Subject: Six-rotor crop spraying drone for our dealers

Hello,

We supply farm machinery dealers, who sell and rent to fruit and vegetable growers. Their plots are too wet or too steep for a tractor, and many still spray from a knapsack. We want a six-rotor spraying drone with a 10 litre tank, and expect to take 200 a year.

It must carry 10 kg of liquid and spray it all within ten minutes on one charge, landing with a fifth of the charge left. In hover with a full tank it should draw no more than 3.3 kW. Take-off mass must stay under 30 kg.

It flies on our own two battery packs: 44.4 V, 8 Ah and 2 kg each, 158 x 81 mm in plan and 80 mm high. Each has a 90 A anti-spark plug and comes with straps.

Growers carry it in a pickup. Packed, it must fit in a circle of 1,300 mm and stand no higher than 550 mm. One person has to pack it and set it up without tools, and nothing may swing about while it is carried level.

It will be handled roughly. Ready to fly, it must take a 100 N sideways push at any motor and a 50 N knock on a nozzle towards the machine. It must also survive being set down fully loaded on one side first. It works in its own mist of water-based sprays, and in dust. Dealers must be able to replace a damaged rotor support with hand tools.

We understand that you have machining, sheet metal, welding, casting, plastics moulding, printing and electronics assembly, in house or at regular suppliers.

Please send us your proposal.

Regards,
Product manager, crop care

# The design

**What 10 kg of liquid asks of the rotors**

The mass budget is 10 kg for the dry machine, 4 kg for the packs and 10 kg of liquid: 24 kg. Each rotor then lifts 24 × 9.81 / 6 = 39 N in hover. The packs hold 2 × 8 × 44.4 = 710 Wh, of which 568 Wh may be used.

The load cases are:
- 85 N of thrust at a motor, at its peak torque
- 100 N sideways at a motor
- 50 N inwards at the lower end of a nozzle's rod
- the loaded machine resting on one side's two legs

**Choices that set the layout**

| Question | Options | Decision |
|---|---|---|
| Rotor size | 18 inch; 22 inch | 22 inch, estimated at 3.3 kW. Induced power rises as diameter falls, so 18 inch would need about 4.0 kW. |
| Getting under 1,300 mm | fixed arms; arms that fold up; arms that fold sideways | Sideways. Fixed arms measure 1,353 mm over the nozzle caps, even with the blades turned across. |
| Nozzle carrier | cross boom; rods under two arms | Rods. The nozzles are 1,316 mm apart, so a boom that wide would need its own fold. |
| Arm tubes | carbon; aluminium | Aluminium. Carbon would save about 0.2 kg over all twelve tubes, and the 30 kg limit doesn't need it. |

The motors stand on a 1,200 mm circle, so neighbours are 600 mm apart. With 559 mm propellers, 41 mm remains between discs. The tank hangs between the legs, with the packs on a tray above it.

**A fold that thrust cannot open**

The fold is 328 mm from the centre and 272 mm inboard of the motor. Thrust bends it with 85 × 0.272 = 23 N·m. In an arm that folds up, the lock would carry this: about 640 N at full thrust, over a joint 36 mm high. I stand the hinge pin upright beside the tube instead. Fork and flanges take most of the thrust, and the lock mainly stops the arm from swinging.

The lock is an M8 wing screw whose 60° cone enters a tongue on the outer hinge. The seat is offset by 0.15 mm, so the cone draws the flanges shut. A 100 N push makes 27 N·m about the pin, or 725 N at the lock, 37.5 mm away. With a wing 20 mm wide, finger tightening should give about 800 N, only a tenth more, and finger force varies by more than that. The wing is therefore 30 mm wide, which gives about 800 × 30 / 20 = 1,200 N, an estimate to be tested. Five turns free the tongue, and a spring pin keeps the screw captive.

Two nested disc springs press the hinge with 1,200 N. The friction, about 2.3 N·m, holds a folded arm against 8.5 N at its motor.

**Arms, frame and legs**

The arm tubes are 30 x 28 mm. A 100 N push acts 404 mm from the root's mouth: 40 N·m over 639 mm³ is 63 MPa. At the locating hole inside the clamp it is under 80 MPa nominal, even if the whole moment reached it. Yield is about 276 MPa.

Each arm root sits between two 2 mm plates, 36 mm apart. Thrust gives 36 N·m at its middle, so each plate takes 1,000 N through four M3 screws.

The legs are 18 x 16 mm tubes, splayed by 16°. With 26 kg on two of them, each foot carries 128 N. At the upper bolt hole the offset is 99 mm: 12.7 N·m over 148 mm³ net is 86 MPa.

**Drives and supply**

A rotor needs 2.5 × 39 / 85 = 1.15 N·m in hover. The bought 6215 motor is rated at 1.5 N·m, with a peak of 2.5. At 170 rpm per volt it gives 0.056 N·m per ampere, so the peak takes 45 A from an 80 A controller. The propeller sits directly on the motor, whose two ball bearings carry it.

The packs work in parallel, because the controllers take at most 14 cells in series. Hover takes about 75 A. The flight controller limits the sum to 160 A, or 80 A per plug. As thrust follows power to the two-thirds, this leaves (160/75)^⅔ ≈ 1.65 times hover thrust.

**Liquid from tank to tip**

The floor of the tank falls to a central sump with a strainer. A bought diaphragm pump on one leg feeds two 110-015 tips through anti-drip nozzles. At the bypass setting of 3.5 bar they pass 1.3 L/min together, so 10 L lasts 7.7 minutes. An umbrella valve in the filler cap lets air in.

Rotational moulding suits 200 tanks, but shrinkage scatters. The four screws therefore pass 9 x 6 mm slots that point at the tank's middle. An M5 screw has 2 mm each way there, 1.4% of its 143 mm radius.

**Pieces and how they are made**

| Pieces | Material | Process | What it asks of the shape |
|---|---|---|---|
| Frame plates, tray, rails, covers, propeller plates | aluminium 6061-T6 | laser-cut, anodised | flat pieces; threads only in the rails |
| Arm roots, hinges, motor boxes, leg sockets, tees, clamps, pump bracket | aluminium 6061-T6 | milled | rounded pocket corners, slits open to a saw |
| Arm tubes, legs, skids, drop rods | aluminium 6061-T6 | sawn tube, cross-drilled | room for the saw's scatter |
| Standoffs, rod sockets | aluminium 6061-T6 | turned | round outsides |
| Hinge pins | stainless 420 | turned, hardened, ground | undercut at the shoulder |
| Lock screws | stainless 303 | turned, milled | flats for the wing |
| Bolt sleeves; hinge washers | stainless 304; spring steel 301 | sawn; laser-cut | plain rings |
| Tank | HDPE | rotationally moulded | 3 mm wall, 3.5° draft |
| Necks | HDPE | turned, spin-welded | same plastic as the tank |
| Caps, sump plate; battery guides | acetal | turned; laser-cut | flutes for wet hands |
| Gaskets | EPDM | laser-cut | flat rings |
| Canopy; its blocks | ASA | vacuum-formed; sawn | 3° draft |
| Deck, antenna shelf | phenolic laminate | routed | flat, non-metallic |
| Skid sleeves | foam | cut from tube | pushed on |
| Power board | FR4 | etched, soldered, coated | six layers of 4 oz copper |

Motors, controllers, propellers, pump, nozzles, avionics, plugs, blade straps and screws are bought.

**Leads and hoses across the fold**

Two power wires and a signal lead run inside each arm in a braided sleeve. They cross the fold through a 20 mm way with broken edges. Slack between the frame plates feeds the fold. Each arm has its own 40 A fuse, and a plug rated at 30 A with peaks of 60 A, so the motor's 45 A must stay brief. The 8 mm hoses run behind the two side arms, with bows at the folds.

**Building it and replacing an arm**

1. Fit necks, caps, rails and tray to the tank.
2. Add clamps, legs, pump, sockets and skids.
3. Build the lower plate with roots, board and converters, and set it on the legs.
4. Fit the finished arms and level each motor before its root is pinched.
5. Add rods, nozzles and hoses, then upper plate, avionics, canopy and propellers.

To replace an arm, the dealer takes off the canopy, cuts the plug's tie, unplugs the arm, takes out the locating screw at its root and loosens the pinch screw. A side arm's hose must come off too.

**Check against the brief**

- 10 kg of liquid: met in thrust. The 160 A limit leaves about 65 N for each of the six rotors at once, against 42 N at the 25.7 kg worked out below. The tank's inside volume is about 10.5 L, estimated from the model's sizes.
- Tank sprayed in ten minutes with a fifth of the charge left: 7.7 minutes by the tips' flow. The usable charge gives 9.2 minutes at the 3.7 kW worked out below. To be tested in flight.
- 3.3 kW in hover: probably missed. With leads and hoses, the parts add up to about 11.7 kg dry, not 10. At 25.7 kg the power rises to about 3.7 kW, the charge lasts 9.2 minutes, and the thrust reserve falls to about 1.5. Meeting the limit takes 1.7 kg less weight, or propellers of 22 × 3.7 / 3.3 ≈ 25 inch on longer arms. Such arms must first be checked for packing, as 1,160 × 25 / 22 ≈ 1,318 mm would be too wide, and for the greater pull of a 100 N push on the lock.
- Under 30 kg: met, at about 25.7 kg.
- Packs: met. The bay is 164 x 160 mm for two packs side by side, with over 100 mm of height.
- Packed size: met at 491 mm high, and at 1,160 mm across as long as the blades stay at 30° to their arms.
- No tools, one person: met. The arms are folded one by one, each with about 8.5 N at its motor. The blades must be turned by hand first, and strapped once the arms are folded.
- Nothing swings: to be tested. The arms rest on friction. The blades would turn freely, so six hook-and-loop straps, 20 x 350 mm, come with the machine. One is drawn over each hub and under its motor box. Pulled with 20 N, it bears on the motor's bell with about 18 N a side. At a friction of 0.3 and 34.5 mm from the axis, this holds 2 × 18 × 0.3 × 0.0345 = 0.37 N·m, or 1.3 N at a blade's tip. The blades are balanced, so only wind and jolts turn them. The straps are red, so that they are seen and taken off before a start.
- 100 N push: the tubes hold; by estimate the lock is pressed with 1,200 / 725 ≈ 1.65 times the force it needs, and it needs a proof test.
- 50 N knock: 154 MPa in the cover that carries the rod, with the push at the rod's end, and about 187 MPa at the nozzle's tip, 44 mm lower; the whole joint is to be tested.
- One side first: the legs hold the static weight; the shock of landing, the sockets and the lower plate are to be tested.
- Spray and dust: to be tested. The motors are open, with varnished windings; the speed controllers are potted.
- Arm replaced with hand tools: met.

There are three more weak spots, and I accept none of them as they stand. There is no main fuse, only one per branch. Each pack's plus lead needs one close to its plug, able to break a short and rated above the 83 A of hover on one pack. Only about 60 mm of lead hang between the lower plate and a plug, so the fuse's holder needs a seat of its own and new runs for the leads, which have to be worked out. What the fuse must break depends on your packs' short-circuit current. There is no stop button on the machine: the radio cuts the motors, and pulling both plugs cuts the supply. So that no one reaches under turning blades for a plug, the transmitter has its own stop switch under a guard, and the flight controller is set to stop the rotors if the link is lost on the ground. The sump's elbow stands only about 45 mm above the ground, where a stone could break it. It needs a guard, or longer legs, for which the packed height leaves 550 − 491 = 59 mm.

The model that follows doesn't yet have the pack fuses or the elbow's protection, and I won't release it without them. The blade straps, and the branch fuses with their holders, aren't drawn in it yet either. What is the short-circuit current of your packs? And can you accept 3.7 kW in hover, as 7.7 minutes of spraying still fit into 9.2 minutes of charge, or shall we work out longer arms?

design.py (build123d, millimetres) builds the pieces and their assembly, and ends with product, the parts list, where each made piece names the folder of its shop programs. Its other words: bodies: what moves as one, the first standing still; joins: how the copies of a body hold; joints: a tree, each at 0 in the pose drawn; stops: copies that meet at the end of a range; cables: drawn only; order: each copy with the way it comes from, and how far; show: about six seconds of the product at work; carries: the load of its use; yearly: how many are made in a year; spec: the ratings, loads, sizes and flows of such a product; drives: what moves each axis; tools: tool points with their payload; balances: it walks, flies, swims or balances. Part 1 of 3:

FILE: design.py
"""Six-rotor crop sprayer with folding arms and a 10 litre tank."""

import functools
import math

from build123d import *


# Layout. Arm sizes are radii from the centre and heights over the arms' plane.
ARM_Z = 415
ARM_ANGLES = range(0, 360, 60)
SIDE_ARMS = (0, 180)
MOTOR_R, FOLD_R, ROOT_R = 600, 328, 158
BLADE_ANGLES = (86, -41, 32, 90, -23, 24)

# Threads: pitch and clearance hole. Screws in tapped metal are set with thread-locker
PITCH = {3: 0.5, 4: 0.7, 5: 0.8, 6: 1, 8: 1.25}
CLEAR = {3: 3.4, 4: 4.5}
LEAD_IN = 0.4
EDGE_BREAK = 0.3  # on the lower plate's rim and the skids' ends, which hands meet

# Arm tubes, 30 x 28
TUBE_D, TUBE_WALL, TUBE_BORE = 30, 1, 30.1
SLEEVE_D, SLEEVE_FLATS, WIRE_WAY = 34, 33, 26
LUG_W, LUG_L, LUG_Z, LUG_R, RIB_R = 12, 10, -25.5, 5.5, 3.5
PINCH_Z, SLIT, SAW_D, SAW_Z, SAW_X = -21.5, 1.5, 40, -31, 6
DOWEL_D, DOWEL_WALL, DOWEL_L, DOWEL_HOLE = 4, 0.4, 32.8, 4.05  # a smooth sleeve on each cross bolt clocks the tube and keeps the thread off the leads
TUBE_ROOM = 0.5  # between a tube's sawn end and the floor of its seat, so that the cross holes line up at any length that the saw leaves

# Arm root
ROOT_L, ROOT_W, ROOT_H, ROOT_CORNER = 38, 46, 36, 2
ROOT_SCREWS = [(x, y) for x in (7, 31) for y in (-16, 16)]
ROOT_TAP, ROOT_PINCH_Y, ROOT_PINCH_SEAT, ROOT_PINCH_BORE, ROOT_PINCH_TAP = 7, 19, 9, 6, 12
LEVEL_HOLE = 4.3  # in the tube, round the M4 locating screw: room to level out the play of the arm's three sleeves

# Fold: an upright pin on one side of the tube, the lock on the other
FLANGE, FLANGE_R, HINGE_L, HINGE_BOLT = 36, 3, 50, 29
INNER_FLANGE_T, INNER_FLOOR, OUTER_FLANGE_T, OUTER_FLOOR = 14, 15, 11, 12
FOLD_WAY, FOLD_WAY_Z, FOLD_WAY_EDGE = 20, -3, 1
PIVOT_Y, KNUCKLE_R, KNUCKLE_W, KNUCKLE_ROOM = 19.5, 6, 18, 6.5
FORK_Z, NOTCH_Y, NOTCH_R, STOP_Y = (-10, 12), 11.5, 2.2, 28.6
FOLD_ANGLE, STOW_ANGLE = 90, 30  # of the arm, and of its blades to it

# Pivot: the pin's shoulder presses two nested disc springs on the knuckle. Their 1200 N give 2.3 N m of friction, which holds the folded arm
PIVOT_D, PIVOT_HEAD, PIN_PLAY = 6, 8, 0.04
PIN_HEAD_H, PIN_L, PIN_THREAD_L, PIN_RELIEF, PIN_UNDERCUT, PIN_SLOT = 8.5, 29, 9, (3.8, 1.2), (5.6, 0.8), (1, 1.2)
DISC_D, DISC_BORE, DISC_T, DISC_CONE, HINGE_WASHER_T = 12.5, 6.2, 0.7, 0.1, 1  # DIN 2093 A; the cone is 0.3 high when free
DISC_Z = [KNUCKLE_W / 2 + HINGE_WASHER_T + k * DISC_T for k in range(2)]

# Lock: a wing screw in the inner hinge drives its cone into a tongue of the outer one, whose seat is offset so that the flanges are drawn shut
LOCK_X, LOCK_Y, BOSS_W, BOSS_TOP, BOSS_R, BOSS_FOOT = -7, -18, 14, 25, 1.5, 5.2
TONGUE_L, TONGUE_W, TONGUE_Z, TONGUE_R, TONGUE_NOSE, SLOT_L, SLOT_Z = 12.3, 12, (-13, -7), 1.5, 0.5, 12.6, (-13.05, -6.85)
LOCK_SEAT, LOCK_HOLE, LOCK_CONE, LOCK_DRAW = 7.5, 4, 60, 0.15
LOCK_BORE, LOCK_FLOOR, LOCK_TAP, LOCK_CORE, LOCK_GUIDE = 10, 11, 11.5, 13.5, 6  # depths from the floor
LOCK_TIP, LOCK_POINT, LOCK_THREAD, LOCK_COLLAR, LOCK_STEM = -12, 3.5, (2, 10), (12, 15.5), 5.5  # point and collar stay clear of their floors, so that only the cone bears
WING_Z, WING_W, WING_T, WING_H, WING_R = 28, 30, 6, 13, 2
LOCK_RING, LOCK_GROOVE = (7.5, 1.5), 2  # an O-ring in the collar drags in the bore all the way, and keeps spray from the thread
LOCK_TURNS, KEEPER_D, KEEPER_X = 5, 2, -4  # the collar then meets a spring pin, which keeps the screw captive
KEEPER_Z = LOCK_COLLAR[1] + LOCK_TURNS * PITCH[8] + KEEPER_D / 2

# Motor box, about the motor's axis
BOX_IN, BOX_OUT, BOX_W, BOX_TOP, BOX_BOTTOM = -54, 46, 42, 18, -23
BOX_WALL, BOX_END, BOX_ROOF, BOX_POCKET_R = 2, 2.5, 4, 13
COLLAR_END, COLLAR_FLOOR, COLLAR_BOLT = -88, -55, -68
COVER_SCREWS = [(x, y) for x in (BOX_IN + 3.6, BOX_OUT - 3.6) for y in (-17.2, 17.2)]
COVER_T, NOZZLE_COVER_T, COVER_TAP = 2, 4, 7
VENT_X, VENT_L, VENT_W, VENT_Z = (-26, 18), 36, 2, [-14 + 4.4 * k for k in range(6)]
SHAFT_HOLE, PHASE_X, PHASE_SLOT, PHASE_PITCH = 14, -23, (16, 6), 4
MR60, MR60_X, MR60_Z, MR60_PITCH, PLUG_WAY = (21, 8.4, 16), 12, 5, 6.5, (22, 10)  # the motor's plug, which passes the box's roof
ESC, TAPE_T = (72, 30, 16), 1

# Motor 6215, about its mounting face
MOTOR_D, MOTOR_H, MOTOR_PCD, MOTOR_TAP = 69, 33, 30, 6
BASE_D, BASE_H, BASE_VENTS, HUB_D, HUB_H = (60, 67), 6.5, 20, 26, 26
STATOR_D, STATOR_Z, STATOR_H, YOKE_D, SLOTS, POLES, AIR_GAP = 62, 10, 15, 38, 24, 28, 0.3
BELL_Z, BELL_RIM, RING_ID, CLIP_T = 7.2, 27.5, 66.4, 0.8
BEARING_698, BEARING_Z, SPIGOT_D, SPIGOT_TOP = (8, 19, 6), (2, 20), 6, 50

# Propeller 22 x 7: radius, chord, leading edge ahead of the axis, its height, blade angle, thickness
PROP_HUB_D, PROP_HUB_H, PROP_PCD, PROP_PLATE = 36, 8, 20, (30, 2.5)
BLADE = [(12, 24, 12, 4, 0, 7), (30, 27, 13, 6.5, 11, 6), (55, 42, 18, 11, 22, 5), (85, 54, 22, 12, 21, 4.6), (120, 53, 21, 10.5, 16, 4),
         (160, 46, 18, 8.5, 12, 3.4), (205, 36, 14, 5.5, 9, 2.6), (245, 26, 10, 3, 7.5, 2), (268, 18, 5, 1.5, 7, 1.5), (279.5, 6, -3, 0, 6.5, 0.9)]

# Centre plates and what stands between them
PLATE_T, RIM_INSET, UPPER_FLAT, HATCH_FLAT, PLATE_R = 2, 0.5, 156, 90, 4
STANDOFF_D, STANDOFF_TAP = 6, 8
STANDOFF_AT = [(r, a + 30) for r in (100, 140) for a in ARM_ANGLES]
GROMMET_AT, PUMP_GROMMET_AT, GROMMET = [(-17, -152), (17, -152)], (-146, -40), (13, 25, 30)  # bore, hole, flange; an XT90 passes the hole
STACK_AT = [(x, y) for y in (-26, 26) for x in (-45, 45)]
BOARD_FLAT, BOARD_T, BOARD_R, BOARD_GAP, BOARD_HOLE, STACK_H = 66, 2, 8, 6, 3.2, 25
SOCKET_R, SOCKET_PITCH, SOCKET_HOLE, SIGNAL_AT = 54, 7.2, 2.7, (33, 0)  # XT60PW
LEAD_PADS, LEAD_HOLE = [(x, -56) for x in (-15, -4.5, 4.5, 15)], 4.2
LEAD_D, LEAD_PITCH = 6.2, 6.4  # 8 AWG
FEED_R, FEED_PITCH, FEED_HOLE, BUS_AT = 66, 5, 1.8, (0, 0)  # XT30
FUSE_R, FUSE_PITCH, FUSE_PEG = 44, 9.2, (1.2, 2.4)  # ATO holder: how far out its peg stands, and its hole
FED = ("Pump converter", "Avionics converter")
ARM_LEAD_D, SIGNAL_D, HARNESS_D, HARNESS_AT = 4.3, 2.4, 9.5, (3.5, -6.8)  # 12 AWG, the throttle lead, and the sleeve round them in the arm
TIE_W, TIE_T, PLUG_TIE_R, PLUG_TIE_HOLE = 2.5, 0.8, 79.5, 6.8
AMMETER, AMMETER_Y, AMMETER_WINDOW, AMMETER_Z, AMMETER_SCREW = (34, 14, 32), -85, (20.4, 10.4), 20, 11
AERIAL_AT, AERIAL_L, AERIAL_STUD = [(35, 155), (-35, 155)], 75, (6, 8)
DECK, SHELF_W, GPS_Y, GPS_D, GPS_H = (102, 86), 12, 42, 44, 13
FC, FC_PAD, FC_PADS = (50, 82, 16), (14, 14, 3), [(x, y) for x in (-16, 16) for y in (-30, 30)]
MODULE_R, MODULE, MODULE_SCREW = 120, (30, 56, 14), 22
MODULE_ANGLES = {"Pump converter": 150, "Avionics converter": 90, "Pump controller": 210, "Radio receiver": 30}
HOSE_TEE_AT = (0, 76)

# Canopy
CANOPY_NOSE, CANOPY_NOSE_W, CANOPY_FLAT, CANOPY_FLAT_W = 208, 46, 178, 126
RIM_GAP = 0.2  # over the lower plate, for the scatter of the trimmed rim
CANOPY_RIM, CANOPY_ROOF, CANOPY_EAVE, CANOPY_RIDGE_W = RIM_GAP - ROOT_H / 2, 57, 45, 90
CANOPY_WALL, CANOPY_R, CANOPY_BEVEL, CANOPY_NOTCH = 1.75, 4, 9, 32
CANOPY_DRAFT = 3
CROWN_TOP = [(-36, 68, 76), (0, -27, 76), (36, 68, 76)]
CROWN_FOOT = [(-58, 84, 51), (0, -56, 51), (58, 84, 51)]
VALLEY_FLOOR, VALLEY_SLOPE = [(9, -CANOPY_FLAT, 41), (36, 66, 51)], 25
BLOCK_R, BLOCK_W, BLOCK_H, BLOCK_SCREW_R, BLOCK_ANGLES, BOND = 160, 24, 12, 166, (30, 150, 210, 330), 0.05

# Landing gear
GEAR_D, GEAR_WALL, GEAR_BORE, GEAR_SLEEVE, GEAR_FLATS = 18, 1, 18.1, 24, 23
SKID_X, SKID_L, FOAM_D, FOAM_L, FOAM_BORE = 208, 500, 36, 120, 17.6
LEG_Y, LEG_L, LEG_FOOT, SPLAY = 110, 375, 10, 16
SKID_Z = FOAM_D / 2
LEG_SPAN = (ARM_Z - ROOT_H / 2 - PLATE_T - SKID_Z) / math.cos(math.radians(SPLAY))
LEG_TOP_X = SKID_X - LEG_SPAN * math.sin(math.radians(SPLAY))
TEE_W, TEE_SHOULDER, TEE_H, TEE_BOLT = 25, 13, 36, 25
SOCKET_HEAD, SOCKET_NECK, SOCKET_L, SOCKET_BOLT, SOCKET_TAP = (28, 38, 4), 13, 45, 32, 7
SOCKET_SCREWS = [(x, y) for x in (-8, 8) for y in (-14.5, 14.5)]

# Tank and battery tray, heights over the floor
TANK_TOP, TANK_WALL, TANK_EDGE, TANK_DRAFT = 258, 3, 9, 3.5
TANK_PLAN = [(0, -159, 400), (110, -137, 22), (110, -94, 16), (146, -90, 24), (174, 0, 220), (146, 90, 24), (110, 94, 16), (110, 150, 26), (58, 170, 36), (42, 234, 40)]
FUNNEL = [(10, 81, 0.25), (90, 110, 0.5), (170, 164, 0.8), (250, 236, 0.95)]  # radius, height and slope of the floor
NECK_Y, NECK_D, NECK_TOP, SUMP_D, SUMP_TOP, SUMP_END, CAP_PITCH = 186, 60, 277, 42, 90, 71, 3
NECKS = {"Filler neck": (NECK_D, NECK_TOP - TANK_TOP), "Sump neck": (SUMP_D, SUMP_TOP - SUMP_END)}
NECK_FLANGE, NECK_WALL, NECK_SPIGOT, NECK_RELIEF = (5, 2.5), 5, 3, 2  # the flange's width and height, and walls and depth, a side
NECK_BEAD = (1, 1, 2)  # the width of the land that seals, and how far the end falls away inside and outside it
CAP_RELIEF = (4.5, 0.3)  # width, and depth beyond the thread
TANK_RIBS, TANK_RIB = (-45, 0, 45), (16, 4, 150)  # radius, depth and length
GASKET_T, GASKET_SQUEEZED = 2, 1.6
FILLER_CAP, SUMP_CAP = (68, 22, 6, 5), (52, 22, 4, 3)  # diameter, height, floor, edge
FLUTES, FLUTE_D, FLUTE_DEPTH, FLUTE_RIM = 12, 10, 1.6, 6
VENT_THREAD, VENT_BORE = (12, 1.5), 7
SUMP_PLATE, SUMP_SPIGOT, SUMP_OPENING = (38.4, 3), 32.6, 33  # the ports stand in a plate that doesn't turn with the cap
SUMP_PLATE_T = SUMP_PLATE[1] + SUMP_CAP[2]
G_QUARTER, OUTLET_X, SENSOR_X = (13.16, 1.337), 7, -10  # G1/4 port
TANK_INSERTS = [(x, y) for x in (-89, 89) for y in (-112, 112)]  # moulded in, blind, close to the corners' walls
TANK_INSERT_D, TANK_INSERT_L, TANK_INSERT_HEAD, TANK_INSERT_TAP = 10, 12, 1, 11
RAIL_Z, RAIL_T, RAIL_X, RAIL_EAR, RAIL_EAR_W = TANK_TOP + TANK_INSERT_HEAD, 4, (74, 110), 120, 26
RAIL_HOLES, RAIL_HOLE_D = [(99, -60), (99, 30)], 14
TANK_SLOT = (9, 6)  # in the rails, each pointing at the tank's middle: they centre it, and take up 1.4% of scatter in its shrinkage
CLAMP_X = SKID_X - (RAIL_Z - SKID_Z) * math.tan(math.radians(SPLAY))
CLAMP_T, CLAMP_R, CLAMP_ARM_W, CLAMP_NOSE, CLAMP_LUG, CLAMP_LUG_W, CLAMP_PINCH = 12, 14, 16, 6, 19, 22, 15.5
TRAY, TRAY_Y, TRAY_SLOT, TRAY_ROWS, TRAY_PITCH = (184, 190), -27, (3, 14), (-68, -30, 8, 46), (6.5, 23)
STRAP_SLOT, STRAP_X, STRAP_Y = (24, 6), (-60, -18, 18, 60), (-114, 61)  # for the straps that come with the batteries
BAY_X, BAY_Y, GUIDE_W, GUIDE_T = 82, (-104, 56), 8, 10  # the room of two packs, each 158 x 81
GUIDE_BLOCK, GUIDE_ENDS, GUIDE_LAP, GUIDE_SCREWS, HEAD_ROOM = (74, 104), (-124, 68), 14, [(87, -97), (87, 49)], 14

# Pump, on the left front leg
PUMP_HEIGHT, PUMP_TURN, PUMP_D, PUMP_HEAD = 120, -25, 43, (28, 58, 40)
BRACKET_H, BRACKET_BACK, BRACKET_T, BRACKET_L, BRACKET_LUG, BRACKET_PINCH, BRACKET_SCREW = 32, -13, 4, 44, 23, 19, (36, 9)
PUMP_Y, PUMP_BELL, PUMP_PORT_X = BRACKET_BACK - PUMP_HEAD[2] / 2 - 2, (-32, -10), 46

# Drop rods and nozzles
ROD_X, ROD_L, ROD_SOCKET_L, ROD_SOCKET_END, ROD_BOLT, ROD_SCREW = 58, 193, 24, 8, 8, 7
ROD_SOCKET_DEPTH = ROD_SOCKET_L - ROD_SOCKET_END + TUBE_ROOM
ROD_WINDOW = (40, 9, 40)  # length, width and middle of the hose's way in
HOSE_D, SUCTION_D, HOSE_GRIP = 8, 12, 11
HOSE_BORE = {HOSE_D: 6, SUCTION_D: 8}
HOSE_Y, HOSE_Z, TIE_R, LEG_HOSE, LEG_TIE = 19, -2, (252, 490), 13.1, 312

UP = (Align.CENTER, Align.CENTER, Align.MIN)
DOWN = (Align.CENTER, Align.CENTER, Align.MAX)
X, Y, Z = Vector(1, 0, 0), Vector(0, 1, 0), Vector(0, 0, 1)


def polar(r, angle, z=0):
    return Vector(r * math.cos(math.radians(angle)), r * math.sin(math.radians(angle)), z)


def bolt_circle(d, start=45):
    return [tuple(polar(d / 2, start + 90 * k))[:2] for k in range(4)]


def facing(at, way):
    """A place whose z points along way."""
    return Location(Plane(at, z_dir=way))


def rod(at, way, d, length, mode=Mode.ADD):
    with Locations(facing(at, way)):
        Cylinder(d / 2, length, align=UP, mode=mode)


def hole(at, way, d, depth):
    rod(at, way, d, depth, Mode.SUBTRACT)


def tapped(at, way, d, depth):
    """A blind thread with its core hole three pitches deeper."""
    hole(at, way, d, depth)
    hole(at, way, d - PITCH[d], depth + 3 * PITCH[d])


def seat(at, way, d, depth):
    """A bore with a lead-in."""
    hole(at, way, d, depth)
    with Locations(facing(at, way)):
        Cone(d / 2 + LEAD_IN, d / 2, LEAD_IN, align=UP, mode=Mode.SUBTRACT)


def turned(points, mode=Mode.ADD):
    """Revolves an outline of (radius, z) about z."""
    with BuildSketch(Plane.XZ) as half:
        Polygon(*points, align=None)
    revolve(half.sketch, Axis.Z, mode=mode)


def corners_at(sketch, spots):
    return [v for v in sketch.vertices() if any(math.dist((v.X, v.Y), p) < 0.01 for p in spots)]


def across(sketch, x, length):
    """Extrudes a section drawn in y and z from x on."""
    extrude(Plane.YZ.offset(x) * sketch, length, dir=X)


# Arms


def sleeve_section():
    """A tube's sleeve with flats for the cross bolt and the pinch lug below."""
    with BuildSketch() as section:
        Circle(SLEEVE_D / 2)
        Rectangle(SLEEVE_FLATS, 2 * SLEEVE_D, mode=Mode.INTERSECT)
        Rectangle(LUG_W, -LUG_Z, align=(Align.CENTER, Align.MAX))
        fillet([v for v in section.vertices() if abs(abs(v.X) - LUG_W / 2) < 0.01 and LUG_Z + 1 < v.Y < 0], LUG_R)
    return section.sketch


def waist_section(mouth, end):
    """What is cut from under a sleeve behind its lug, in x and z."""
    ends = mouth + math.copysign(LUG_L, end - mouth), end
    with BuildSketch() as waist:
        with Locations((sum(ends) / 2, -FLANGE / 2)):
            RectangleRounded(abs(ends[1] - ends[0]), SLEEVE_D, RIB_R, align=(Align.CENTER, Align.MAX))
    return waist.sketch


def slit_sleeve(mouth, foot, floor, bolt, waist_end):
    """Adds a sleeve along x with its bore, slit, pinch screw and cross bolt."""
    inward = math.copysign(1, foot - mouth)
    with BuildPart() as sleeve:
        across(sleeve_section(), min(mouth, foot), abs(foot - mouth))
        extrude(Plane.XZ * waist_section(mouth, waist_end), SLEEVE_D, both=True, mode=Mode.SUBTRACT)
        hole((mouth + inward * SAW_X, -SLIT / 2, SAW_Z), Y, SAW_D, SLIT)
        hole((mouth + inward * LUG_L / 2, 0, PINCH_Z), Y, CLEAR[3], LUG_W)
        hole((mouth + inward * LUG_L / 2, 0, PINCH_Z), -Y, 3, LUG_W)
        hole((bolt, -SLEEVE_D, 0), Y, DOWEL_HOLE, 2 * SLEEVE_D)
    add(sleeve.part)
    seat((mouth, 0, 0), X * inward, TUBE_BORE, abs(floor - mouth))


def make_arm_root():
    with BuildPart() as root:
        with BuildSketch(Plane.YZ):
            RectangleRounded(ROOT_W, ROOT_H, ROOT_CORNER)
        extrude(amount=ROOT_L)
        seat((ROOT_L, 0, 0), -X, TUBE_BORE, ROOT_L)
        Box(ROOT_L, ROOT_W, SLIT, align=(Align.MIN, Align.MIN, Align.CENTER), mode=Mode.SUBTRACT)
        for x, y in ROOT_SCREWS:
            for side in (-1, 1):
                tapped((x, y, side * ROOT_H / 2), -side * Z, 3, ROOT_TAP)
        hole((ROOT_L / 2, ROOT_PINCH_Y, ROOT_PINCH_SEAT), Z, ROOT_PINCH_BORE, ROOT_H)
        hole((ROOT_L / 2, ROOT_PINCH_Y, 0), Z, CLEAR[3], ROOT_H)
        tapped((ROOT_L / 2, ROOT_PINCH_Y, 0), -Z, 3, ROOT_PINCH_TAP)
        hole((ROOT_L / 2, 0, 0), -Y, 4, ROOT_W)  # for the screw that clocks the tube
    return root.part


INNER_TUBE_L = FOLD_R - INNER_FLOOR - TUBE_ROOM - ROOT_R
OUTER_TUBE_R = FOLD_R + OUTER_FLOOR + TUBE_ROOM
OUTER_TUBE_L = MOTOR_R + COLLAR_FLOOR - TUBE_ROOM - OUTER_TUBE_R
# Cross holes: place along the tube, diameter, and whether through both walls
INNER_TUBE_HOLES = [(ROOT_L / 2, LEVEL_HOLE, False), (FOLD_R - HINGE_BOLT - ROOT_R, DOWEL_HOLE, True)]
OUTER_TUBE_HOLES = [(FOLD_R + HINGE_BOLT - OUTER_TUBE_R, DOWEL_HOLE, True), (MOTOR_R + COLLAR_BOLT - OUTER_TUBE_R, DOWEL_HOLE, True)]
LEG_HOLES = [(TEE_BOLT - LEG_FOOT, 4.2, True), (LEG_SPAN - SOCKET_BOLT - LEG_FOOT, 4.2, True)]
SKID_HOLES = [(SKID_L / 2 + y, 4.2, True) for y in (-LEG_Y, LEG_Y)]
ROD_HOLES = [(ROD_SCREW, 3.2, True)]


def drilled_tube(d, wall, length, holes):
    """A tube along z with cross holes from -x."""
    with BuildPart() as tube:
        with BuildSketch():
            Circle(d / 2)
            Circle(d / 2 - wall, mode=Mode.SUBTRACT)
        extrude(amount=length)
        for z, size, both in holes:
            hole((-d, 0, z), X, size, 2 * d if both else d)
    return tube.part


def make_inner_tube():
    return drilled_tube(TUBE_D, TUBE_WALL, INNER_TUBE_L, INNER_TUBE_HOLES)


def make_outer_tube():
    return drilled_tube(TUBE_D, TUBE_WALL, OUTER_TUBE_L, OUTER_TUBE_HOLES)


def make_bolt_sleeve():
    return drilled_tube(DOWEL_D, DOWEL_WALL, DOWEL_L, [])


LOCK_SIDE = LOCK_Y - BOSS_W / 2
SLOT_END = LOCK_Y + TONGUE_W / 2 - TONGUE_R
CONE_SLOPE = math.tan(math.radians(LOCK_CONE / 2))


def inner_flange_section():
    """The flange with the lock's boss on top."""
    half, step = FLANGE / 2, LOCK_SIDE + BOSS_W
    corners, boss = [(LOCK_SIDE, -half), (STOP_Y, -half), (STOP_Y, half)], [(step, BOSS_TOP), (LOCK_SIDE, BOSS_TOP)]
    with BuildSketch() as section:
        Polygon(*corners, (step, half), *boss, align=None)
        fillet(corners_at(section, corners), FLANGE_R)
        fillet(corners_at(section, boss), BOSS_R)
        fillet(corners_at(section, [(step, half)]), BOSS_FOOT)
    return section.sketch


def fork_section():
    """Room for the knuckle, its washers and the springs."""
    with BuildSketch() as section:
        with Locations((NOTCH_Y, FORK_Z[0])):
            RectangleRounded(FLANGE, FORK_Z[1] - FORK_Z[0], NOTCH_R, align=(Align.MIN, Align.MIN))
    return section.sketch


def tongue_section():
    with BuildSketch() as section:
        with Locations((LOCK_Y, sum(TONGUE_Z) / 2)):
            RectangleRounded(TONGUE_W, TONGUE_Z[1] - TONGUE_Z[0], TONGUE_R)
    return section.sketch


def slot_section():
    """The tongue's way into the inner hinge, open to the side."""
    with BuildSketch() as section:
        with Locations((SLOT_END - FLANGE / 2, sum(SLOT_Z) / 2)):
            SlotCenterToCenter(FLANGE, SLOT_Z[1] - SLOT_Z[0])
    return section.sketch


def outer_flange_section():
    """The flange with the knuckle's heel on one side."""
    half, heel = FLANGE / 2, PIVOT_Y + KNUCKLE_ROOM
    corners, hollows = [(half, half), (LOCK_SIDE, half), (LOCK_SIDE, -half), (half, -half)], [(half, -KNUCKLE_W / 2), (half, KNUCKLE_W / 2)]
    with BuildSketch() as section:
        Polygon(*corners, hollows[0], (heel, -KNUCKLE_W / 2), (heel, KNUCKLE_W / 2), hollows[1], align=None)
        fillet(corners_at(section, corners), FLANGE_R)
        fillet(corners_at(section, hollows), NOTCH_R)
    return section.sketch


def notch_section(side):
    """Room for one of the fork's ears."""
    with BuildSketch() as notch:
        with Locations((NOTCH_Y, side * (KNUCKLE_W + FLANGE) / 2)):
            RectangleRounded(FLANGE, FLANGE, NOTCH_R, align=(Align.MIN, Align.CENTER))
    return notch.sketch


def fold_way(floor):
    """Cuts the harness's way from the butting face to the tube's seat, with both edges broken."""
    r, edge, length = FOLD_WAY / 2, FOLD_WAY_EDGE, abs(floor)
    with BuildPart() as way:
        turned([(0, 0), (r + edge, 0), (r, edge), (r, length - edge), (r + edge, length), (0, length)])
    add(facing((min(floor, 0), 0, FOLD_WAY_Z), X) * way.part, mode=Mode.SUBTRACT)


def make_inner_hinge():
    with BuildPart() as hinge:
        across(inner_flange_section(), -INNER_FLANGE_T, INNER_FLANGE_T)
        rod((0, PIVOT_Y, -FLANGE / 2), Z, 2 * KNUCKLE_R, FLANGE)
        extrude(Plane.YZ.offset(-KNUCKLE_ROOM) * fork_section(), FLANGE, dir=X, mode=Mode.SUBTRACT)  # its floor stops the folded arm
        extrude(Plane.YZ * slot_section(), SLOT_L, dir=-X, mode=Mode.SUBTRACT)
        slit_sleeve(-HINGE_L, -INNER_FLANGE_T, -INNER_FLOOR, -HINGE_BOLT, 0)
        fold_way(-INNER_FLOOR)
        hole((0, PIVOT_Y, 0), Z, PIVOT_HEAD, FLANGE)
        hole((0, PIVOT_Y, 0), -Z, PIVOT_D, FLANGE)
        seat((LOCK_X, LOCK_Y, BOSS_TOP), -Z, LOCK_BORE, BOSS_TOP - LOCK_FLOOR)
        for d, depth in ((8, LOCK_TAP), (8 - PITCH[8], LOCK_CORE), (LOCK_GUIDE, LOCK_FLOOR - SLOT_Z[1])):
            hole((LOCK_X, LOCK_Y, LOCK_FLOOR), -Z, d, depth)
        hole((LOCK_X + KEEPER_X, LOCK_SIDE, KEEPER_Z), Y, KEEPER_D, BOSS_W + BOSS_FOOT)
    return hinge.part


def make_outer_hinge():
    with BuildPart() as hinge:
        across(outer_flange_section(), 0, OUTER_FLANGE_T)
        across(tongue_section(), -TONGUE_L, TONGUE_L)
        chamfer(hinge.faces().sort_by(Axis.X)[0].edges(), TONGUE_NOSE)
        rod((0, PIVOT_Y, -KNUCKLE_W / 2), Z, 2 * KNUCKLE_R, KNUCKLE_W)
        for side in (-1, 1):
            extrude(Plane.YZ * notch_section(side), KNUCKLE_ROOM, dir=X, mode=Mode.SUBTRACT)
        slit_sleeve(HINGE_L, OUTER_FLANGE_T, OUTER_FLOOR, HINGE_BOLT, 0)
        fold_way(OUTER_FLOOR)
        hole((0, PIVOT_Y, -KNUCKLE_W / 2), Z, PIVOT_D, KNUCKLE_W)
        hole((LOCK_X + LOCK_DRAW, LOCK_Y, TONGUE_Z[1]), -Z, LOCK_HOLE, FLANGE)
        with Locations((LOCK_X + LOCK_DRAW, LOCK_Y, TONGUE_Z[1])):
            Cone(LOCK_HOLE / 2, LOCK_SEAT / 2, (LOCK_SEAT - LOCK_HOLE) / 2 / CONE_SLOPE, align=DOWN, mode=Mode.SUBTRACT)
    return hinge.part


def make_hinge_washer():
    return ring(DISC_D, DISC_BORE, HINGE_WASHER_T)


def pin_outline(stock=0):
    """From the threaded tip up to the head, with stock on the ground faces; the shoulder bears on z = 0."""
    tip, neck, undercut = -PIN_L - PIN_THREAD_L, PIN_RELIEF[0] / 2, PIN_UNDERCUT[0] / 2
    shank, head = ((d - PIN_PLAY) / 2 + stock for d in (PIVOT_D, PIVOT_HEAD))
    return [(2, tip), (2.5, tip + 0.5), (2.5, -PIN_L - PIN_RELIEF[1]), (neck, -PIN_L - PIN_RELIEF[1]), (neck, -PIN_L), (2.6, -PIN_L), (shank, shank - 2.6 - PIN_L),
            (shank, -PIN_UNDERCUT[1]), (undercut, -PIN_UNDERCUT[1]), (undercut, 0), (head, 0), (head, PIN_HEAD_H)]


def make_hinge_pin():
    with BuildPart() as pin:
        turned([(0, -PIN_L - PIN_THREAD_L), *pin_outline(), (0, PIN_HEAD_H)])
        with Locations((0, 0, PIN_HEAD_H)):
            Box(2 * PIVOT_HEAD, *PIN_SLOT, align=DOWN, mode=Mode.SUBTRACT)
    return pin.part


def lock_outline():
    """From the point up to the collar, at its height in the hinge when screwed home."""
    point, guide, collar = LOCK_POINT / 2, LOCK_GUIDE / 2 - 0.025, LOCK_BORE / 2 - 0.05
    seated = lambda r: (r, TONGUE_Z[1] - (LOCK_SEAT / 2 - LOCK_DRAW - r) / CONE_SLOPE)
    low, high = LOCK_THREAD
    return [(0.5, LOCK_TIP), (point, LOCK_TIP + point - 0.5), seated(point), seated(guide), (guide, low + guide - 3.5), (4, low + 0.5), (4, high),
            (guide, high), (guide, LOCK_COLLAR[0]), (collar, LOCK_COLLAR[0]), (collar, LOCK_COLLAR[1])]


def wing_outline():
    r, top = WING_W / 2, WING_Z + WING_H
    return [(r, WING_Z), (r, top - WING_R), (r - WING_R, top)]


def make_lock_screw():
    with BuildPart() as screw:
        turned([(0, LOCK_TIP), *lock_outline(), (LOCK_STEM / 2, LOCK_COLLAR[1]), (LOCK_STEM / 2, WING_Z), *wing_outline(), (0, WING_Z + WING_H)])
        with Locations((0, 0, (sum(LOCK_COLLAR) - LOCK_GROOVE) / 2)):
            add(ring(LOCK_BORE, LOCK_RING[0], LOCK_GROOVE), mode=Mode.SUBTRACT)
        with Locations(*[(side * (WING_T + WING_W) / 2, 0, WING_Z) for side in (-1, 1)]):
            Box(WING_W, 2 * WING_W, 2 * WING_H, align=UP, mode=Mode.SUBTRACT)
    return screw.part


def box_pocket():
    with BuildSketch() as pocket:
        with Locations(((BOX_IN + BOX_OUT) / 2, 0)):
            RectangleRounded(BOX_OUT - BOX_IN - 2 * BOX_END, BOX_W - 2 * BOX_WALL, BOX_POCKET_R)
    return pocket.sketch


def make_motor_box():
    with BuildPart() as box:
        with Locations((BOX_IN, 0, BOX_BOTTOM)):
            Box(BOX_OUT - BOX_IN, BOX_W, BOX_TOP - BOX_BOTTOM, align=(Align.MIN, Align.CENTER, Align.MIN))
        slit_sleeve(COLLAR_END, BOX_IN, COLLAR_FLOOR, COLLAR_BOLT, BOX_IN)
        extrude(Plane.XY.offset(BOX_BOTTOM) * box_pocket(), BOX_TOP - BOX_ROOF - BOX_BOTTOM, mode=Mode.SUBTRACT)
        hole((COLLAR_FLOOR, 0, 0), X, WIRE_WAY, BOX_POCKET_R)
        with BuildSketch(Plane.XZ):
            with Locations(*[(x, z) for x in VENT_X for z in VENT_Z]):
                SlotOverall(VENT_L, VENT_W)
        extrude(amount=BOX_W, both=True, mode=Mode.SUBTRACT)
        with BuildSketch(Plane.XY.offset(BOX_TOP)):
            Circle(SHAFT_HOLE / 2)
            with Locations(*bolt_circle(MOTOR_PCD)):  # the 6215 motor's base
                Circle(CLEAR[4] / 2)
            with Locations((PHASE_X, 0)):
                SlotOverall(*PLUG_WAY, rotation=90)
        extrude(amount=-BOX_ROOF, mode=Mode.SUBTRACT)
        for x, y in COVER_SCREWS:
            tapped((x, y, BOX_BOTTOM), Z, 3, COVER_TAP)
    return box.part


def cover_outline(tab):
    with BuildSketch() as cover:
        with Locations((BOX_IN, 0)):
            RectangleRounded(BOX_OUT - BOX_IN, BOX_W, 1, align=(Align.MIN, Align.CENTER))
        if tab:
            tip, root = [(ROD_X + GEAR_FLATS / 2, side * GEAR_D / 2) for side in (-1, 1)], [(BOX_OUT - 1, side * BOX_W / 2) for side in (1, -1)]
            Polygon(*tip, *root, align=None)
            fillet(corners_at(cover, tip), GEAR_D / 2)
            with Locations((ROD_X, 0)):
                Circle(CLEAR[4] / 2, mode=Mode.SUBTRACT)
        with Locations(*COVER_SCREWS):
            Circle(CLEAR[3] / 2, mode=Mode.SUBTRACT)
    return cover.sketch


def flat_piece(outline, thickness):
    with BuildPart() as piece:
        extrude(outline, thickness, dir=Z)
    return piece.part


def make_box_cover():
    return flat_piece(cover_outline(False), COVER_T)


def make_nozzle_cover():
    return flat_piece(cover_outline(True), NOZZLE_COVER_T)


def make_propeller_plate():
    with BuildPart() as plate:
        with BuildSketch():
            Circle(PROP_PLATE[0] / 2)
            Circle(SPIGOT_D / 2 + 0.15, mode=Mode.SUBTRACT)
            with Locations(*bolt_circle(PROP_PCD)):
                Circle(CLEAR[3] / 2, mode=Mode.SUBTRACT)
        extrude(amount=PROP_PLATE[1])
    return plate.part


# Centre body


def upper_outline():
    """A hexagon with a nose over each arm root."""
    with BuildSketch() as plate:
        RegularPolygon(UPPER_FLAT, 6, major_radius=False)
        with PolarLocations(0, 6):
            Rectangle(ROOT_R + ROOT_L, ROOT_W, align=(Align.MIN, Align.CENTER))
        with PolarLocations(ROOT_R + ROOT_L, 6):
            Rectangle(ROOT_L, ROOT_W, align=(Align.MIN, Align.CENTER), mode=Mode.SUBTRACT)
        fillet(plate.vertices(), PLATE_R / 2)
        with Locations(*frame_screws()):
            Circle(CLEAR[3] / 2, mode=Mode.SUBTRACT)
    return plate.sketch


def lower_outline():
    """It follows the canopy's rim all round, and so shuts the bay."""
    sides = [(r, width, angle + turn) for angle in ARM_ANGLES for r, width, turn in ((CANOPY_NOSE, CANOPY_NOSE_W, 0), (CANOPY_FLAT, CANOPY_FLAT_W, 30))]
    with BuildSketch() as plate:
        Polygon(*[polar(r, angle) + polar(side * width / 2, angle + 90) for r, width, angle in sides for side in (-1, 1)], align=None)
        offset(amount=-RIM_INSET, kind=Kind.INTERSECTION)
        fillet(plate.vertices(), PLATE_R)
    return plate.sketch


def frame_screws():
    roots = [polar(ROOT_R + x, a) + polar(y, a + 90) for a in ARM_ANGLES for x, y in ROOT_SCREWS]
    return [(p.X, p.Y) for p in roots + [polar(*at) for at in STANDOFF_AT]]


def socket_screws():
    return [(sx * LEG_TOP_X + x, sy * LEG_Y + y) for sx in (-1, 1) for sy in (-1, 1) for x, y in SOCKET_SCREWS]


def module_screws():
    modules = [tuple(polar(MODULE_R, a) + polar(side * MODULE_SCREW, a + 90))[:2] for a in MODULE_ANGLES.values() for side in (-1, 1)]
    return modules + [(side * AMMETER_SCREW, AMMETER_Y) for side in (-1, 1)]


def block_screws():
    return [tuple(polar(BLOCK_SCREW_R, a))[:2] for a in BLOCK_ANGLES]


def lower_blank():
    with BuildSketch() as blank:
        add(lower_outline())
        with Locations(*frame_screws(), *socket_screws(), *module_screws(), *block_screws(), *STACK_AT, HOSE_TEE_AT):
            Circle(CLEAR[3] / 2, mode=Mode.SUBTRACT)
        with PolarLocations(PLUG_TIE_R, 6):
            with GridLocations(1, 2 * PLUG_TIE_HOLE, 1, 2):
                Circle(CLEAR[3] / 2, mode=Mode.SUBTRACT)  # for the ties, and as drains
        with Locations(*AERIAL_AT):
            Circle(AERIAL_STUD[0] / 2 + 0.2, mode=Mode.SUBTRACT)
        with Locations(*GROMMET_AT, PUMP_GROMMET_AT):
            Circle(GROMMET[1] / 2, mode=Mode.SUBTRACT)
    return blank.sketch


def make_lower_plate():
    with BuildPart() as plate:
        extrude(lower_blank(), PLATE_T, dir=Z)
        chamfer([edge for face in plate.faces().filter_by(Axis.Z) for edge in face.outer_wire().edges()], EDGE_BREAK)
    return plate.part


def make_upper_plate():
    with BuildPart() as plate:
        with BuildSketch() as hatch:
            RegularPolygon(HATCH_FLAT, 6, major_radius=False)
            fillet(hatch.vertices(), 3 * PLATE_R)
        extrude(upper_outline(), PLATE_T, dir=Z)
        extrude(hatch.sketch, PLATE_T, mode=Mode.SUBTRACT)
        with Locations(*[polar(ROOT_R + ROOT_L / 2, a) + polar(ROOT_PINCH_Y, a + 90) for a in ARM_ANGLES]):
            Hole(CLEAR[3] / 2)  # for the key of an arm's pinch screw
    return plate.part


def make_standoff():
    with BuildPart() as standoff:
        Cylinder(STANDOFF_D / 2, ROOT_H, align=UP)
        chamfer(standoff.edges().filter_by(GeomType.CIRCLE), 0.3)
        tapped((0, 0, 0), Z, 3, STANDOFF_TAP)
        tapped((0, 0, ROOT_H), -Z, 3, STANDOFF_TAP)
    return standoff.part


def board_outline():
    with BuildSketch() as board:
        RegularPolygon(BOARD_FLAT, 6, major_radius=False, rotation=30)
        fillet(board.vertices(), BOARD_R)
    return board.sketch


def make_power_board():
    with BuildPart() as board:
        extrude(board_outline(), BOARD_T)
        with Locations(*STACK_AT):
            Hole(BOARD_HOLE / 2)
        with Locations(*LEAD_PADS):
            Hole(LEAD_HOLE / 2)
        with PolarLocations(SOCKET_R, 6):
            with GridLocations(1, SOCKET_PITCH, 1, 2):
                Hole(SOCKET_HOLE / 2)
        with PolarLocations(FUSE_R + FUSE_PEG[0], 6):
            Hole(FUSE_PEG[1] / 2)
        with Locations(*[polar(FEED_R, MODULE_ANGLES[piece]) + polar(side * FEED_PITCH / 2, MODULE_ANGLES[piece] + 90) for piece in FED for side in (-1, 1)]):
            Hole(FEED_HOLE / 2)
    return board.part


def make_deck():
    with BuildPart() as deck:
        with BuildSketch():
            RectangleRounded(*DECK, 3 * PLATE_R)
            with Locations(*STACK_AT):
                Circle(CLEAR[3] / 2, mode=Mode.SUBTRACT)
        extrude(amount=PLATE_T)
    return deck.part


def make_antenna_shelf():
    with BuildPart() as shelf:
        with BuildSketch() as outline:
            with Locations((0, STACK_AT[-1][1])):
                SlotCenterToCenter(2 * STACK_AT[-1][0], SHELF_W)
            with Locations((0, GPS_Y)):
                Circle(GPS_D / 2 + 2)
            fillet([v for v in outline.vertices() if abs(math.dist((v.X, v.Y), (0, GPS_Y)) - GPS_D / 2 - 2) < 0.01 and v.Y < GPS_Y - 1], PLATE_R)
            with Locations(*STACK_AT[2:]):
                Circle(CLEAR[3] / 2, mode=Mode.SUBTRACT)
        extrude(amount=PLATE_T)
    return shelf.part


def facet(a, b, c, inside):
    """The plane through three points, facing away from a point inside."""
    a, b, c = Vector(a), Vector(b), Vector(c)
    normal = (b - a).cross(c - a).normalized()
    return Plane(a, z_dir=normal if normal.dot(a - Vector(inside)) > 0 else -normal)


def faceted(planes, inset, radius):
    """The block that the planes bound, set in by inset, with all edges rounded."""
    with BuildPart() as block:
        Box(600, 600, 300)
        for plane in planes:
            split(bisect_by=plane.offset(-inset - radius), keep=Keep.BOTTOM)
        offset(amount=radius, kind=Kind.ARC)
    return block.part


def roof_z(y):
    return CANOPY_ROOF - (CANOPY_ROOF - CANOPY_EAVE) * (abs(y) - CANOPY_RIDGE_W / 2) / (CANOPY_FLAT - CANOPY_RIDGE_W / 2)


def skirt(a, b, inside):
    """The drafted wall that stands on the rim from a to b."""
    out = facet(a, b, a + Vector(0, 0, 1), inside).z_dir
    return Plane(a, z_dir=out + Vector(0, 0, math.tan(math.radians(CANOPY_DRAFT))))


@functools.cache
def canopy_body(inset):
    """The canopy as a solid, set in by inset: a bevelled hexagon, six noses, a valley and the crown."""
    roof = [Plane.XY.offset(CANOPY_ROOF), Plane((0, 0, CANOPY_RIM - 20), z_dir=(0, 0, -1))]
    roof += [facet((0, s * CANOPY_FLAT, CANOPY_EAVE), (1, s * CANOPY_FLAT, CANOPY_EAVE), (0, s * CANOPY_RIDGE_W / 2, CANOPY_ROOF), (0, 0, 0)) for s in (-1, 1)]
    core, noses = [], []
    for angle in range(0, 360, 60):
        ends = [polar(CANOPY_FLAT, angle + 30, CANOPY_RIM) + polar(s * CANOPY_FLAT_W / 2, angle + 120) for s in (-1, 1)]
        eave = [Vector(p.X, p.Y, roof_z(p.Y) - CANOPY_BEVEL) - polar(3, angle + 30) for p in ends]
        core += [skirt(*ends, (0, 0, 0)), facet(*eave, eave[0] + polar(-1, angle + 30, 1), (0, 0, 0))]
        core.append(Plane(polar(CANOPY_FLAT + 2, angle), z_dir=polar(1, angle, 0.2)))
        tips = [polar(CANOPY_NOSE, angle, CANOPY_RIM) + polar(s * CANOPY_NOSE_W / 2, angle + 90) for s in (-1, 1)]
        roots = [polar(CANOPY_FLAT, angle + s * 30, CANOPY_RIM) + polar(-s * CANOPY_FLAT_W / 2, angle + s * 30 + 90) for s in (-1, 1)]
        mid = polar(CANOPY_FLAT, angle)
        noses.append([skirt(*tips, mid), skirt(tips[0], roots[0], mid), skirt(tips[1], roots[1], mid), Plane(polar(CANOPY_FLAT - 40, angle), z_dir=polar(-1, angle))])
    front, back = (Vector(p) for p in VALLEY_FLOOR)
    flip = lambda p: Vector(-p.X, p.Y, p.Z)
    above, bank = (0, 0, 100), polar(1, 0, math.tan(math.radians(VALLEY_SLOPE)))
    valley = [facet(front, back, flip(back), above), facet(front, back, front + bank, above), facet(flip(front), flip(back), flip(front + bank), above)]
    valley += [Plane(back, z_dir=(0, 1, -1)), Plane.XY.offset(CANOPY_ROOF + 20)]
    crown = [facet(CROWN_FOOT[k - 1], CROWN_FOOT[k], CROWN_TOP[k], (0, 30, 55)) for k in range(3)]
    crown += [Plane.XY.offset(CROWN_TOP[0][2]), Plane((0, 0, 30), z_dir=(0, 0, -1))]
    with BuildPart() as body:
        add(faceted(roof + core, inset, CANOPY_R - inset))
        for nose in noses:
            add(faceted(roof + nose, inset, CANOPY_R - inset))
        add(faceted(valley, -inset, CANOPY_R + inset), mode=Mode.SUBTRACT)
        add(faceted(crown, inset, CANOPY_R - inset))
    return body.part


def notch_outline():
    """An arm's way through the canopy, open to the rim."""
    with BuildSketch() as notch:
        with Locations((0, -CANOPY_NOTCH / 2)):
            SlotCenterToCenter(CANOPY_NOTCH, CANOPY_NOTCH, rotation=90)
    return notch.sketch


def make_canopy():
    with BuildPart() as canopy:
        add(canopy_body(0))
        split(bisect_by=Plane.XY.offset(CANOPY_RIM))
        add(canopy_body(CANOPY_WALL), mode=Mode.SUBTRACT)
        for angle in ARM_ANGLES:
            extrude(Plane(polar(CANOPY_FLAT, angle), polar(1, angle + 90), polar(1, angle)) * notch_outline(), CANOPY_NOSE_W, mode=Mode.SUBTRACT)
    return canopy.part


BLOCK_L = CANOPY_FLAT - CANOPY_WALL - BOND - BLOCK_R
INSERT = (4, 6, 8)  # diameter, length, depth of its hole


def make_canopy_block():
    with BuildPart() as block:
        with BuildSketch(Plane.XZ):
            Polygon((0, 0), (BLOCK_L, 0), (BLOCK_L - BLOCK_H * math.tan(math.radians(CANOPY_DRAFT)), BLOCK_H), (0, BLOCK_H), align=None)
        extrude(amount=BLOCK_W / 2, both=True)
        hole((BLOCK_SCREW_R - BLOCK_R, 0, 0), Z, INSERT[0], INSERT[2])
    return block.part


# Landing gear


def make_leg():
    return drilled_tube(GEAR_D, GEAR_WALL, LEG_L, LEG_HOLES)


def make_skid():
    with BuildPart() as skid:
        add(drilled_tube(GEAR_D, GEAR_WALL, SKID_L, SKID_HOLES))
        chamfer(skid.faces().filter_by(Axis.Z).edges(), EDGE_BREAK)
    return skid.part


def make_skid_sleeve():
    return drilled_tube(FOAM_D, (FOAM_D - FOAM_BORE) / 2, FOAM_L, [])


def gear_sleeve_section():
    with BuildSketch() as section:
        Circle(GEAR_SLEEVE / 2)
        Rectangle(GEAR_FLATS, 2 * GEAR_SLEEVE, mode=Mode.INTERSECT)
    return section.sketch


SOCKET_FACE = Plane((0, 0, 0), x_dir=(math.cos(math.radians(SPLAY)), 0, -math.sin(math.radians(SPLAY))), z_dir=(math.sin(math.radians(SPLAY)), 0, math.cos(math.radians(SPLAY))))
SOCKET_DEPTH = SOCKET_L - (LEG_SPAN - LEG_FOOT - LEG_L) + TUBE_ROOM


def make_leg_socket():
    with BuildPart() as socket:
        with BuildSketch(Plane.XY.offset(-SOCKET_NECK)):
            RectangleRounded(*SOCKET_HEAD)
        extrude(amount=2 * SOCKET_NECK)
        split(bisect_by=SOCKET_FACE, keep=Keep.BOTTOM)
        extrude(Plane.XY.offset(-SOCKET_L) * gear_sleeve_section(), SOCKET_L - SOCKET_NECK)
        seat((0, 0, -SOCKET_L), Z, GEAR_BORE, SOCKET_DEPTH)
        hole((-GEAR_SLEEVE, 0, -SOCKET_BOLT), X, 4.2, 2 * GEAR_SLEEVE)
        for at in SOCKET_SCREWS:
            tapped(SOCKET_FACE.from_local_coords(at), -SOCKET_FACE.z_dir, 3, SOCKET_TAP)
    return socket.part


def tee_section():
    with BuildSketch() as section:
        add(gear_sleeve_section())
        Rectangle(GEAR_FLATS, TEE_SHOULDER, align=(Align.CENTER, Align.MIN))
    return section.sketch


def make_skid_tee():
    with BuildPart() as tee:
        extrude(Plane.XZ * tee_section(), TEE_W / 2, both=True)
        extrude(Plane.XY.offset(TEE_SHOULDER) * gear_sleeve_section(), TEE_H - TEE_SHOULDER)
        seat((0, -TEE_W / 2, 0), Y, GEAR_BORE, TEE_W)
        seat((0, 0, TEE_H), -Z, GEAR_BORE, TEE_H - LEG_FOOT)
        for z in (0, TEE_BOLT):
            hole((-GEAR_SLEEVE, 0, z), X, 4.2, 2 * GEAR_SLEEVE)
    return tee.part


# Tank and tray

CLAMP_CENTRE = CLAMP_T / 2 * math.tan(math.radians(SPLAY))
LEG_WAY = Vector(-math.sin(math.radians(SPLAY)), 0, math.cos(math.radians(SPLAY)))


def clamp_outline():
    with BuildSketch() as clamp:
        with Locations((CLAMP_CENTRE, 0)):
            Circle(CLAMP_R)
        with Locations((RAIL_EAR - CLAMP_X - CLAMP_NOSE, 0)):
            RectangleRounded(CLAMP_X - RAIL_EAR + CLAMP_NOSE, CLAMP_ARM_W, 4, align=(Align.MIN, Align.CENTER))
        RectangleRounded(CLAMP_LUG, CLAMP_LUG_W, 0.5, align=(Align.MIN, Align.CENTER))
        fillet([v for v in clamp.vertices() if abs(math.dist((v.X, v.Y), (CLAMP_CENTRE, 0)) - CLAMP_R) < 0.01], 3.2)
    return clamp.sketch


def make_tank_clamp():
    with BuildPart() as clamp:
        extrude(clamp_outline(), CLAMP_T, dir=-Z)
        hole(LEG_WAY * CLAMP_T, -LEG_WAY, GEAR_BORE, 3 * CLAMP_T)
        Box(CLAMP_LUG, SLIT, CLAMP_T, align=(Align.MIN, Align.CENTER, Align.MAX), mode=Mode.SUBTRACT)
        hole((CLAMP_PINCH, 0, -CLAMP_T / 2), Y, CLEAR[3], CLAMP_LUG_W)
        hole((CLAMP_PINCH, 0, -CLAMP_T / 2), -Y, 3, CLAMP_LUG_W)
        hole((RAIL_EAR - CLAMP_X, 0, 0), -Z, 4, CLAMP_T)
    return clamp.part

def rail_outline():
    inner, outer = RAIL_X
    half = [(outer, LEG_Y - 1.5 * RAIL_EAR_W), (RAIL_EAR + CLAMP_NOSE, LEG_Y - RAIL_EAR_W / 2), (RAIL_EAR + CLAMP_NOSE, LEG_Y + RAIL_EAR_W / 2), (inner + 8, LEG_Y + RAIL_EAR_W / 2), (inner, LEG_Y)]
    with BuildSketch() as outline:
        Polygon(*half, *[(x, -y) for x, y in half[::-1]], align=None)
        fillet(outline.vertices(), 4)
        for x, y in TANK_INSERTS[2:]:
            with Locations((x, y)):
                SlotOverall(*TANK_SLOT, rotation=math.degrees(math.atan2(y, x)), mode=Mode.SUBTRACT)
        for spots, d in (([(RAIL_EAR, -LEG_Y), (RAIL_EAR, LEG_Y)], CLEAR[4]), (RAIL_HOLES, RAIL_HOLE_D)):
            with Locations(*spots):
                Circle(d / 2, mode=Mode.SUBTRACT)
    return outline.sketch


def make_tank_rail():
    with BuildPart() as rail:
        extrude(rail_outline(), RAIL_T, dir=Z)
        for x, y in GUIDE_SCREWS:
            hole((x, y, 0), Z, 4, RAIL_T)
    return rail.part


def make_battery_tray():
    with BuildPart() as tray:
        with BuildSketch() as outline:
            with Locations((0, TRAY_Y)):
                Rectangle(*TRAY)
            with Locations(*[(side * TRAY[0] / 2, BAY_Y[0]) for side in (-1, 1)]):
                Rectangle(TRAY[0] - 2 * BAY_X, TRAY[1], align=(Align.CENTER, Align.MAX), mode=Mode.SUBTRACT)  # clear of the tank's screws
            fillet(outline.vertices(), PLATE_R)
            with Locations(*[(0, y) for y in TRAY_ROWS]):
                with GridLocations(TRAY_PITCH[0], 1, TRAY_PITCH[1], 1):
                    SlotOverall(TRAY_SLOT[1], TRAY_SLOT[0], rotation=90, mode=Mode.SUBTRACT)
            with Locations(*[(x, y) for x in STRAP_X for y in STRAP_Y]):
                SlotOverall(*STRAP_SLOT, mode=Mode.SUBTRACT)
            with Locations(*[(side * x, y) for x, y in GUIDE_SCREWS for side in (-1, 1)]):
                Circle(CLEAR[4] / 2, mode=Mode.SUBTRACT)
        extrude(amount=PLATE_T)
    return tray.part


def guide_outline():
    """A side rail with a block at each end, which stops the packs fore and aft."""
    (inner, outer), (front, back), side = GUIDE_BLOCK, GUIDE_ENDS, BAY_X + GUIDE_W
    laps = BAY_Y[0] + GUIDE_LAP, BAY_Y[1] - GUIDE_LAP
    with BuildSketch() as outline:
        Polygon((inner, front), (outer, front), (outer, laps[0]), (side, laps[0]), (side, laps[1]), (outer, laps[1]), (outer, back), (inner, back),
                (inner, BAY_Y[1]), (BAY_X, BAY_Y[1]), (BAY_X, BAY_Y[0]), (inner, BAY_Y[0]), align=None)
        fillet(outline.vertices(), 3)
        with Locations(TANK_INSERTS[2]):
            Circle(HEAD_ROOM / 2, mode=Mode.SUBTRACT)
    return outline.sketch


def make_battery_guide():
    with BuildPart() as guide:
        extrude(guide_outline(), GUIDE_T, dir=Z)
        with Locations(*GUIDE_SCREWS):
            Hole(CLEAR[4] / 2)
    return guide.part


def tank_plan(inset):
    """The tank from above: corners cut back for the clamps, and a lobe for the filler."""
    side = [(x, y) for x, y, r in TANK_PLAN]
    with BuildSketch() as plan:
        Polygon(*side, *[(-x, y) for x, y in side[:0:-1]], align=None)
        for x, y, r in TANK_PLAN:
            fillet(corners_at(plan, [(x, y), (-x, y)]), r)
        if inset:
            offset(amount=-inset)
    return plan.sketch


@functools.cache
def tank_body(inset):
    """The closed tank as a solid, set in by inset."""
    top = TANK_TOP - inset
    funnel = [(r, z + inset * math.hypot(1, slope)) for r, z, slope in FUNNEL]
    with BuildPart() as body:
        extrude(Plane.XY.offset(top) * tank_plan(inset), top - SUMP_END, dir=-Z)
        draft([f for f in body.faces() if abs(f.normal_at().Z) < 0.01], Plane(Z * top, z_dir=-Z), TANK_DRAFT)
        fillet(body.faces().sort_by(Axis.Z)[-1].edges(), TANK_EDGE - inset)
        with BuildSketch(Plane.XZ):
            with BuildLine():
                Spline(*funnel)
                Polyline(funnel[-1], (funnel[-1][0], 0), (funnel[0][0], 0), funnel[0])
            make_face()
        revolve(axis=Axis.Z, mode=Mode.SUBTRACT)
        floor = body.faces().filter_by(GeomType.REVOLUTION).sort_by(SortBy.AREA)[-1]
        fillet([e for e in floor.edges() if min(v.Z for v in e.vertices()) > SUMP_TOP + 20], TANK_EDGE - inset)
        split(bisect_by=Plane.XY.offset(SUMP_TOP + inset))  # the flat that takes the sump's neck
        radius, depth, length = TANK_RIB
        for x in TANK_RIBS:
            with BuildSketch(Plane.XY.offset(TANK_TOP + radius - depth)):
                with Locations((x, 0)):
                    SlotCenterToCenter(length, 2 * (radius + inset), rotation=90)
                split(bisect_by=Plane.YZ.offset(x))
            revolve(axis=Axis((x, 0, TANK_TOP + radius - depth), Y), mode=Mode.SUBTRACT)
        with BuildPart(mode=Mode.PRIVATE) as boss:  # the wall grows round each insert
            Cylinder(TANK_INSERT_D / 2 + inset, TANK_INSERT_L + inset, align=DOWN)
            if inset:
                fillet(boss.faces().sort_by(Axis.Z)[0].edges(), inset)
        with Locations(*[(x, y, TANK_TOP) for x, y in TANK_INSERTS]):
            add(boss.part, mode=Mode.SUBTRACT)
    return body.part


def make_tank():
    with BuildPart() as tank:
        add(tank_body(0))
        add(tank_body(TANK_WALL), mode=Mode.SUBTRACT)
        hole((0, NECK_Y, TANK_TOP), -Z, neck_hole(NECK_D), 2 * TANK_WALL)
        hole((0, 0, SUMP_TOP), Z, neck_hole(SUMP_D), 2 * TANK_WALL)
    return tank.part


def neck_hole(thread):
    return thread - 2 * (NECK_WALL - NECK_SPIGOT)


def neck_end(thread, length):
    """The neck's end from the thread to the bore: a narrow land seals on the gasket."""
    (land, inside, outside), bore = NECK_BEAD, thread / 2 - NECK_WALL
    return [(thread / 2, length - outside), (bore + inside + land, length), (bore + inside, length), (bore, length - inside)]


def screw_neck(thread, length):
    """A fitting that is spin-welded into the tank, whose outside lies on z = 0."""
    r, (width, height), spigot = thread / 2, NECK_FLANGE, neck_hole(thread) / 2 - 0.05
    with BuildPart() as neck:
        turned([(r - NECK_WALL, -TANK_WALL), (spigot - 0.5, -TANK_WALL), (spigot, 0.5 - TANK_WALL), (spigot, 0), (r + width, 0), (r + width, height), (r - NECK_RELIEF, height),
                (r - NECK_RELIEF, height + CAP_RELIEF[0]), (r, height + CAP_RELIEF[0]), *neck_end(thread, length)])
    return neck.part


def make_filler_neck():
    return screw_neck(*NECKS["Filler neck"])


def make_sump_neck():
    return screw_neck(*NECKS["Sump neck"])


def flute_centres(d):
    return [polar((d + FLUTE_D) / 2 - FLUTE_DEPTH, 360 * k / FLUTES) for k in range(FLUTES)]


def screw_cap(size, thread):
    """A fluted cap that opens toward -z, with the inside of its floor on z = 0."""
    d, height, floor, edge = size
    mouth, room = floor - height, thread / 2 + CAP_RELIEF[1]
    with BuildPart() as cap:
        turned([(0, 0), (room, 0), (room, -CAP_RELIEF[0]), (thread / 2, -CAP_RELIEF[0]), (thread / 2, mouth), (d / 2, mouth), (d / 2, floor - edge), (d / 2 - edge, floor), (0, floor)])
        for centre in flute_centres(d):
            hole(centre + Z * floor, -Z, FLUTE_D, height - FLUTE_RIM)
    return cap.part


def make_filler_cap():
    with BuildPart() as cap:
        add(screw_cap(FILLER_CAP, NECK_D))
        hole((0, 0, 0), Z, VENT_THREAD[0], FILLER_CAP[2])
    return cap.part


def make_sump_cap():
    with BuildPart() as cap:
        add(screw_cap(SUMP_CAP, SUMP_D))
        hole((0, 0, 0), Z, SUMP_OPENING, SUMP_CAP[2])
    return cap.part


def make_sump_plate():
    """Its flange lies under the cap's floor, on z = 0."""
    (flange, t), r, top = SUMP_PLATE, SUMP_SPIGOT / 2, SUMP_CAP[2]
    with BuildPart() as plate:
        turned([(0, -t), (flange / 2, -t), (flange / 2, 0), (r, 0), (r, top - LEAD_IN), (r - LEAD_IN, top), (0, top)])
        hole((OUTLET_X, 0, top), -Z, G_QUARTER[0], SUMP_PLATE_T)
        hole((SENSOR_X, 0, top), -Z, 8, SUMP_PLATE_T)
    return plate.part


def ring(outside, bore, height):
    return drilled_tube(outside, (outside - bore) / 2, height, [])


def make_filler_gasket():
    return ring(NECK_D, NECK_D - 12, GASKET_T)


def make_sump_gasket():
    return ring(SUMP_PLATE[0], SUMP_D - 12, GASKET_T)
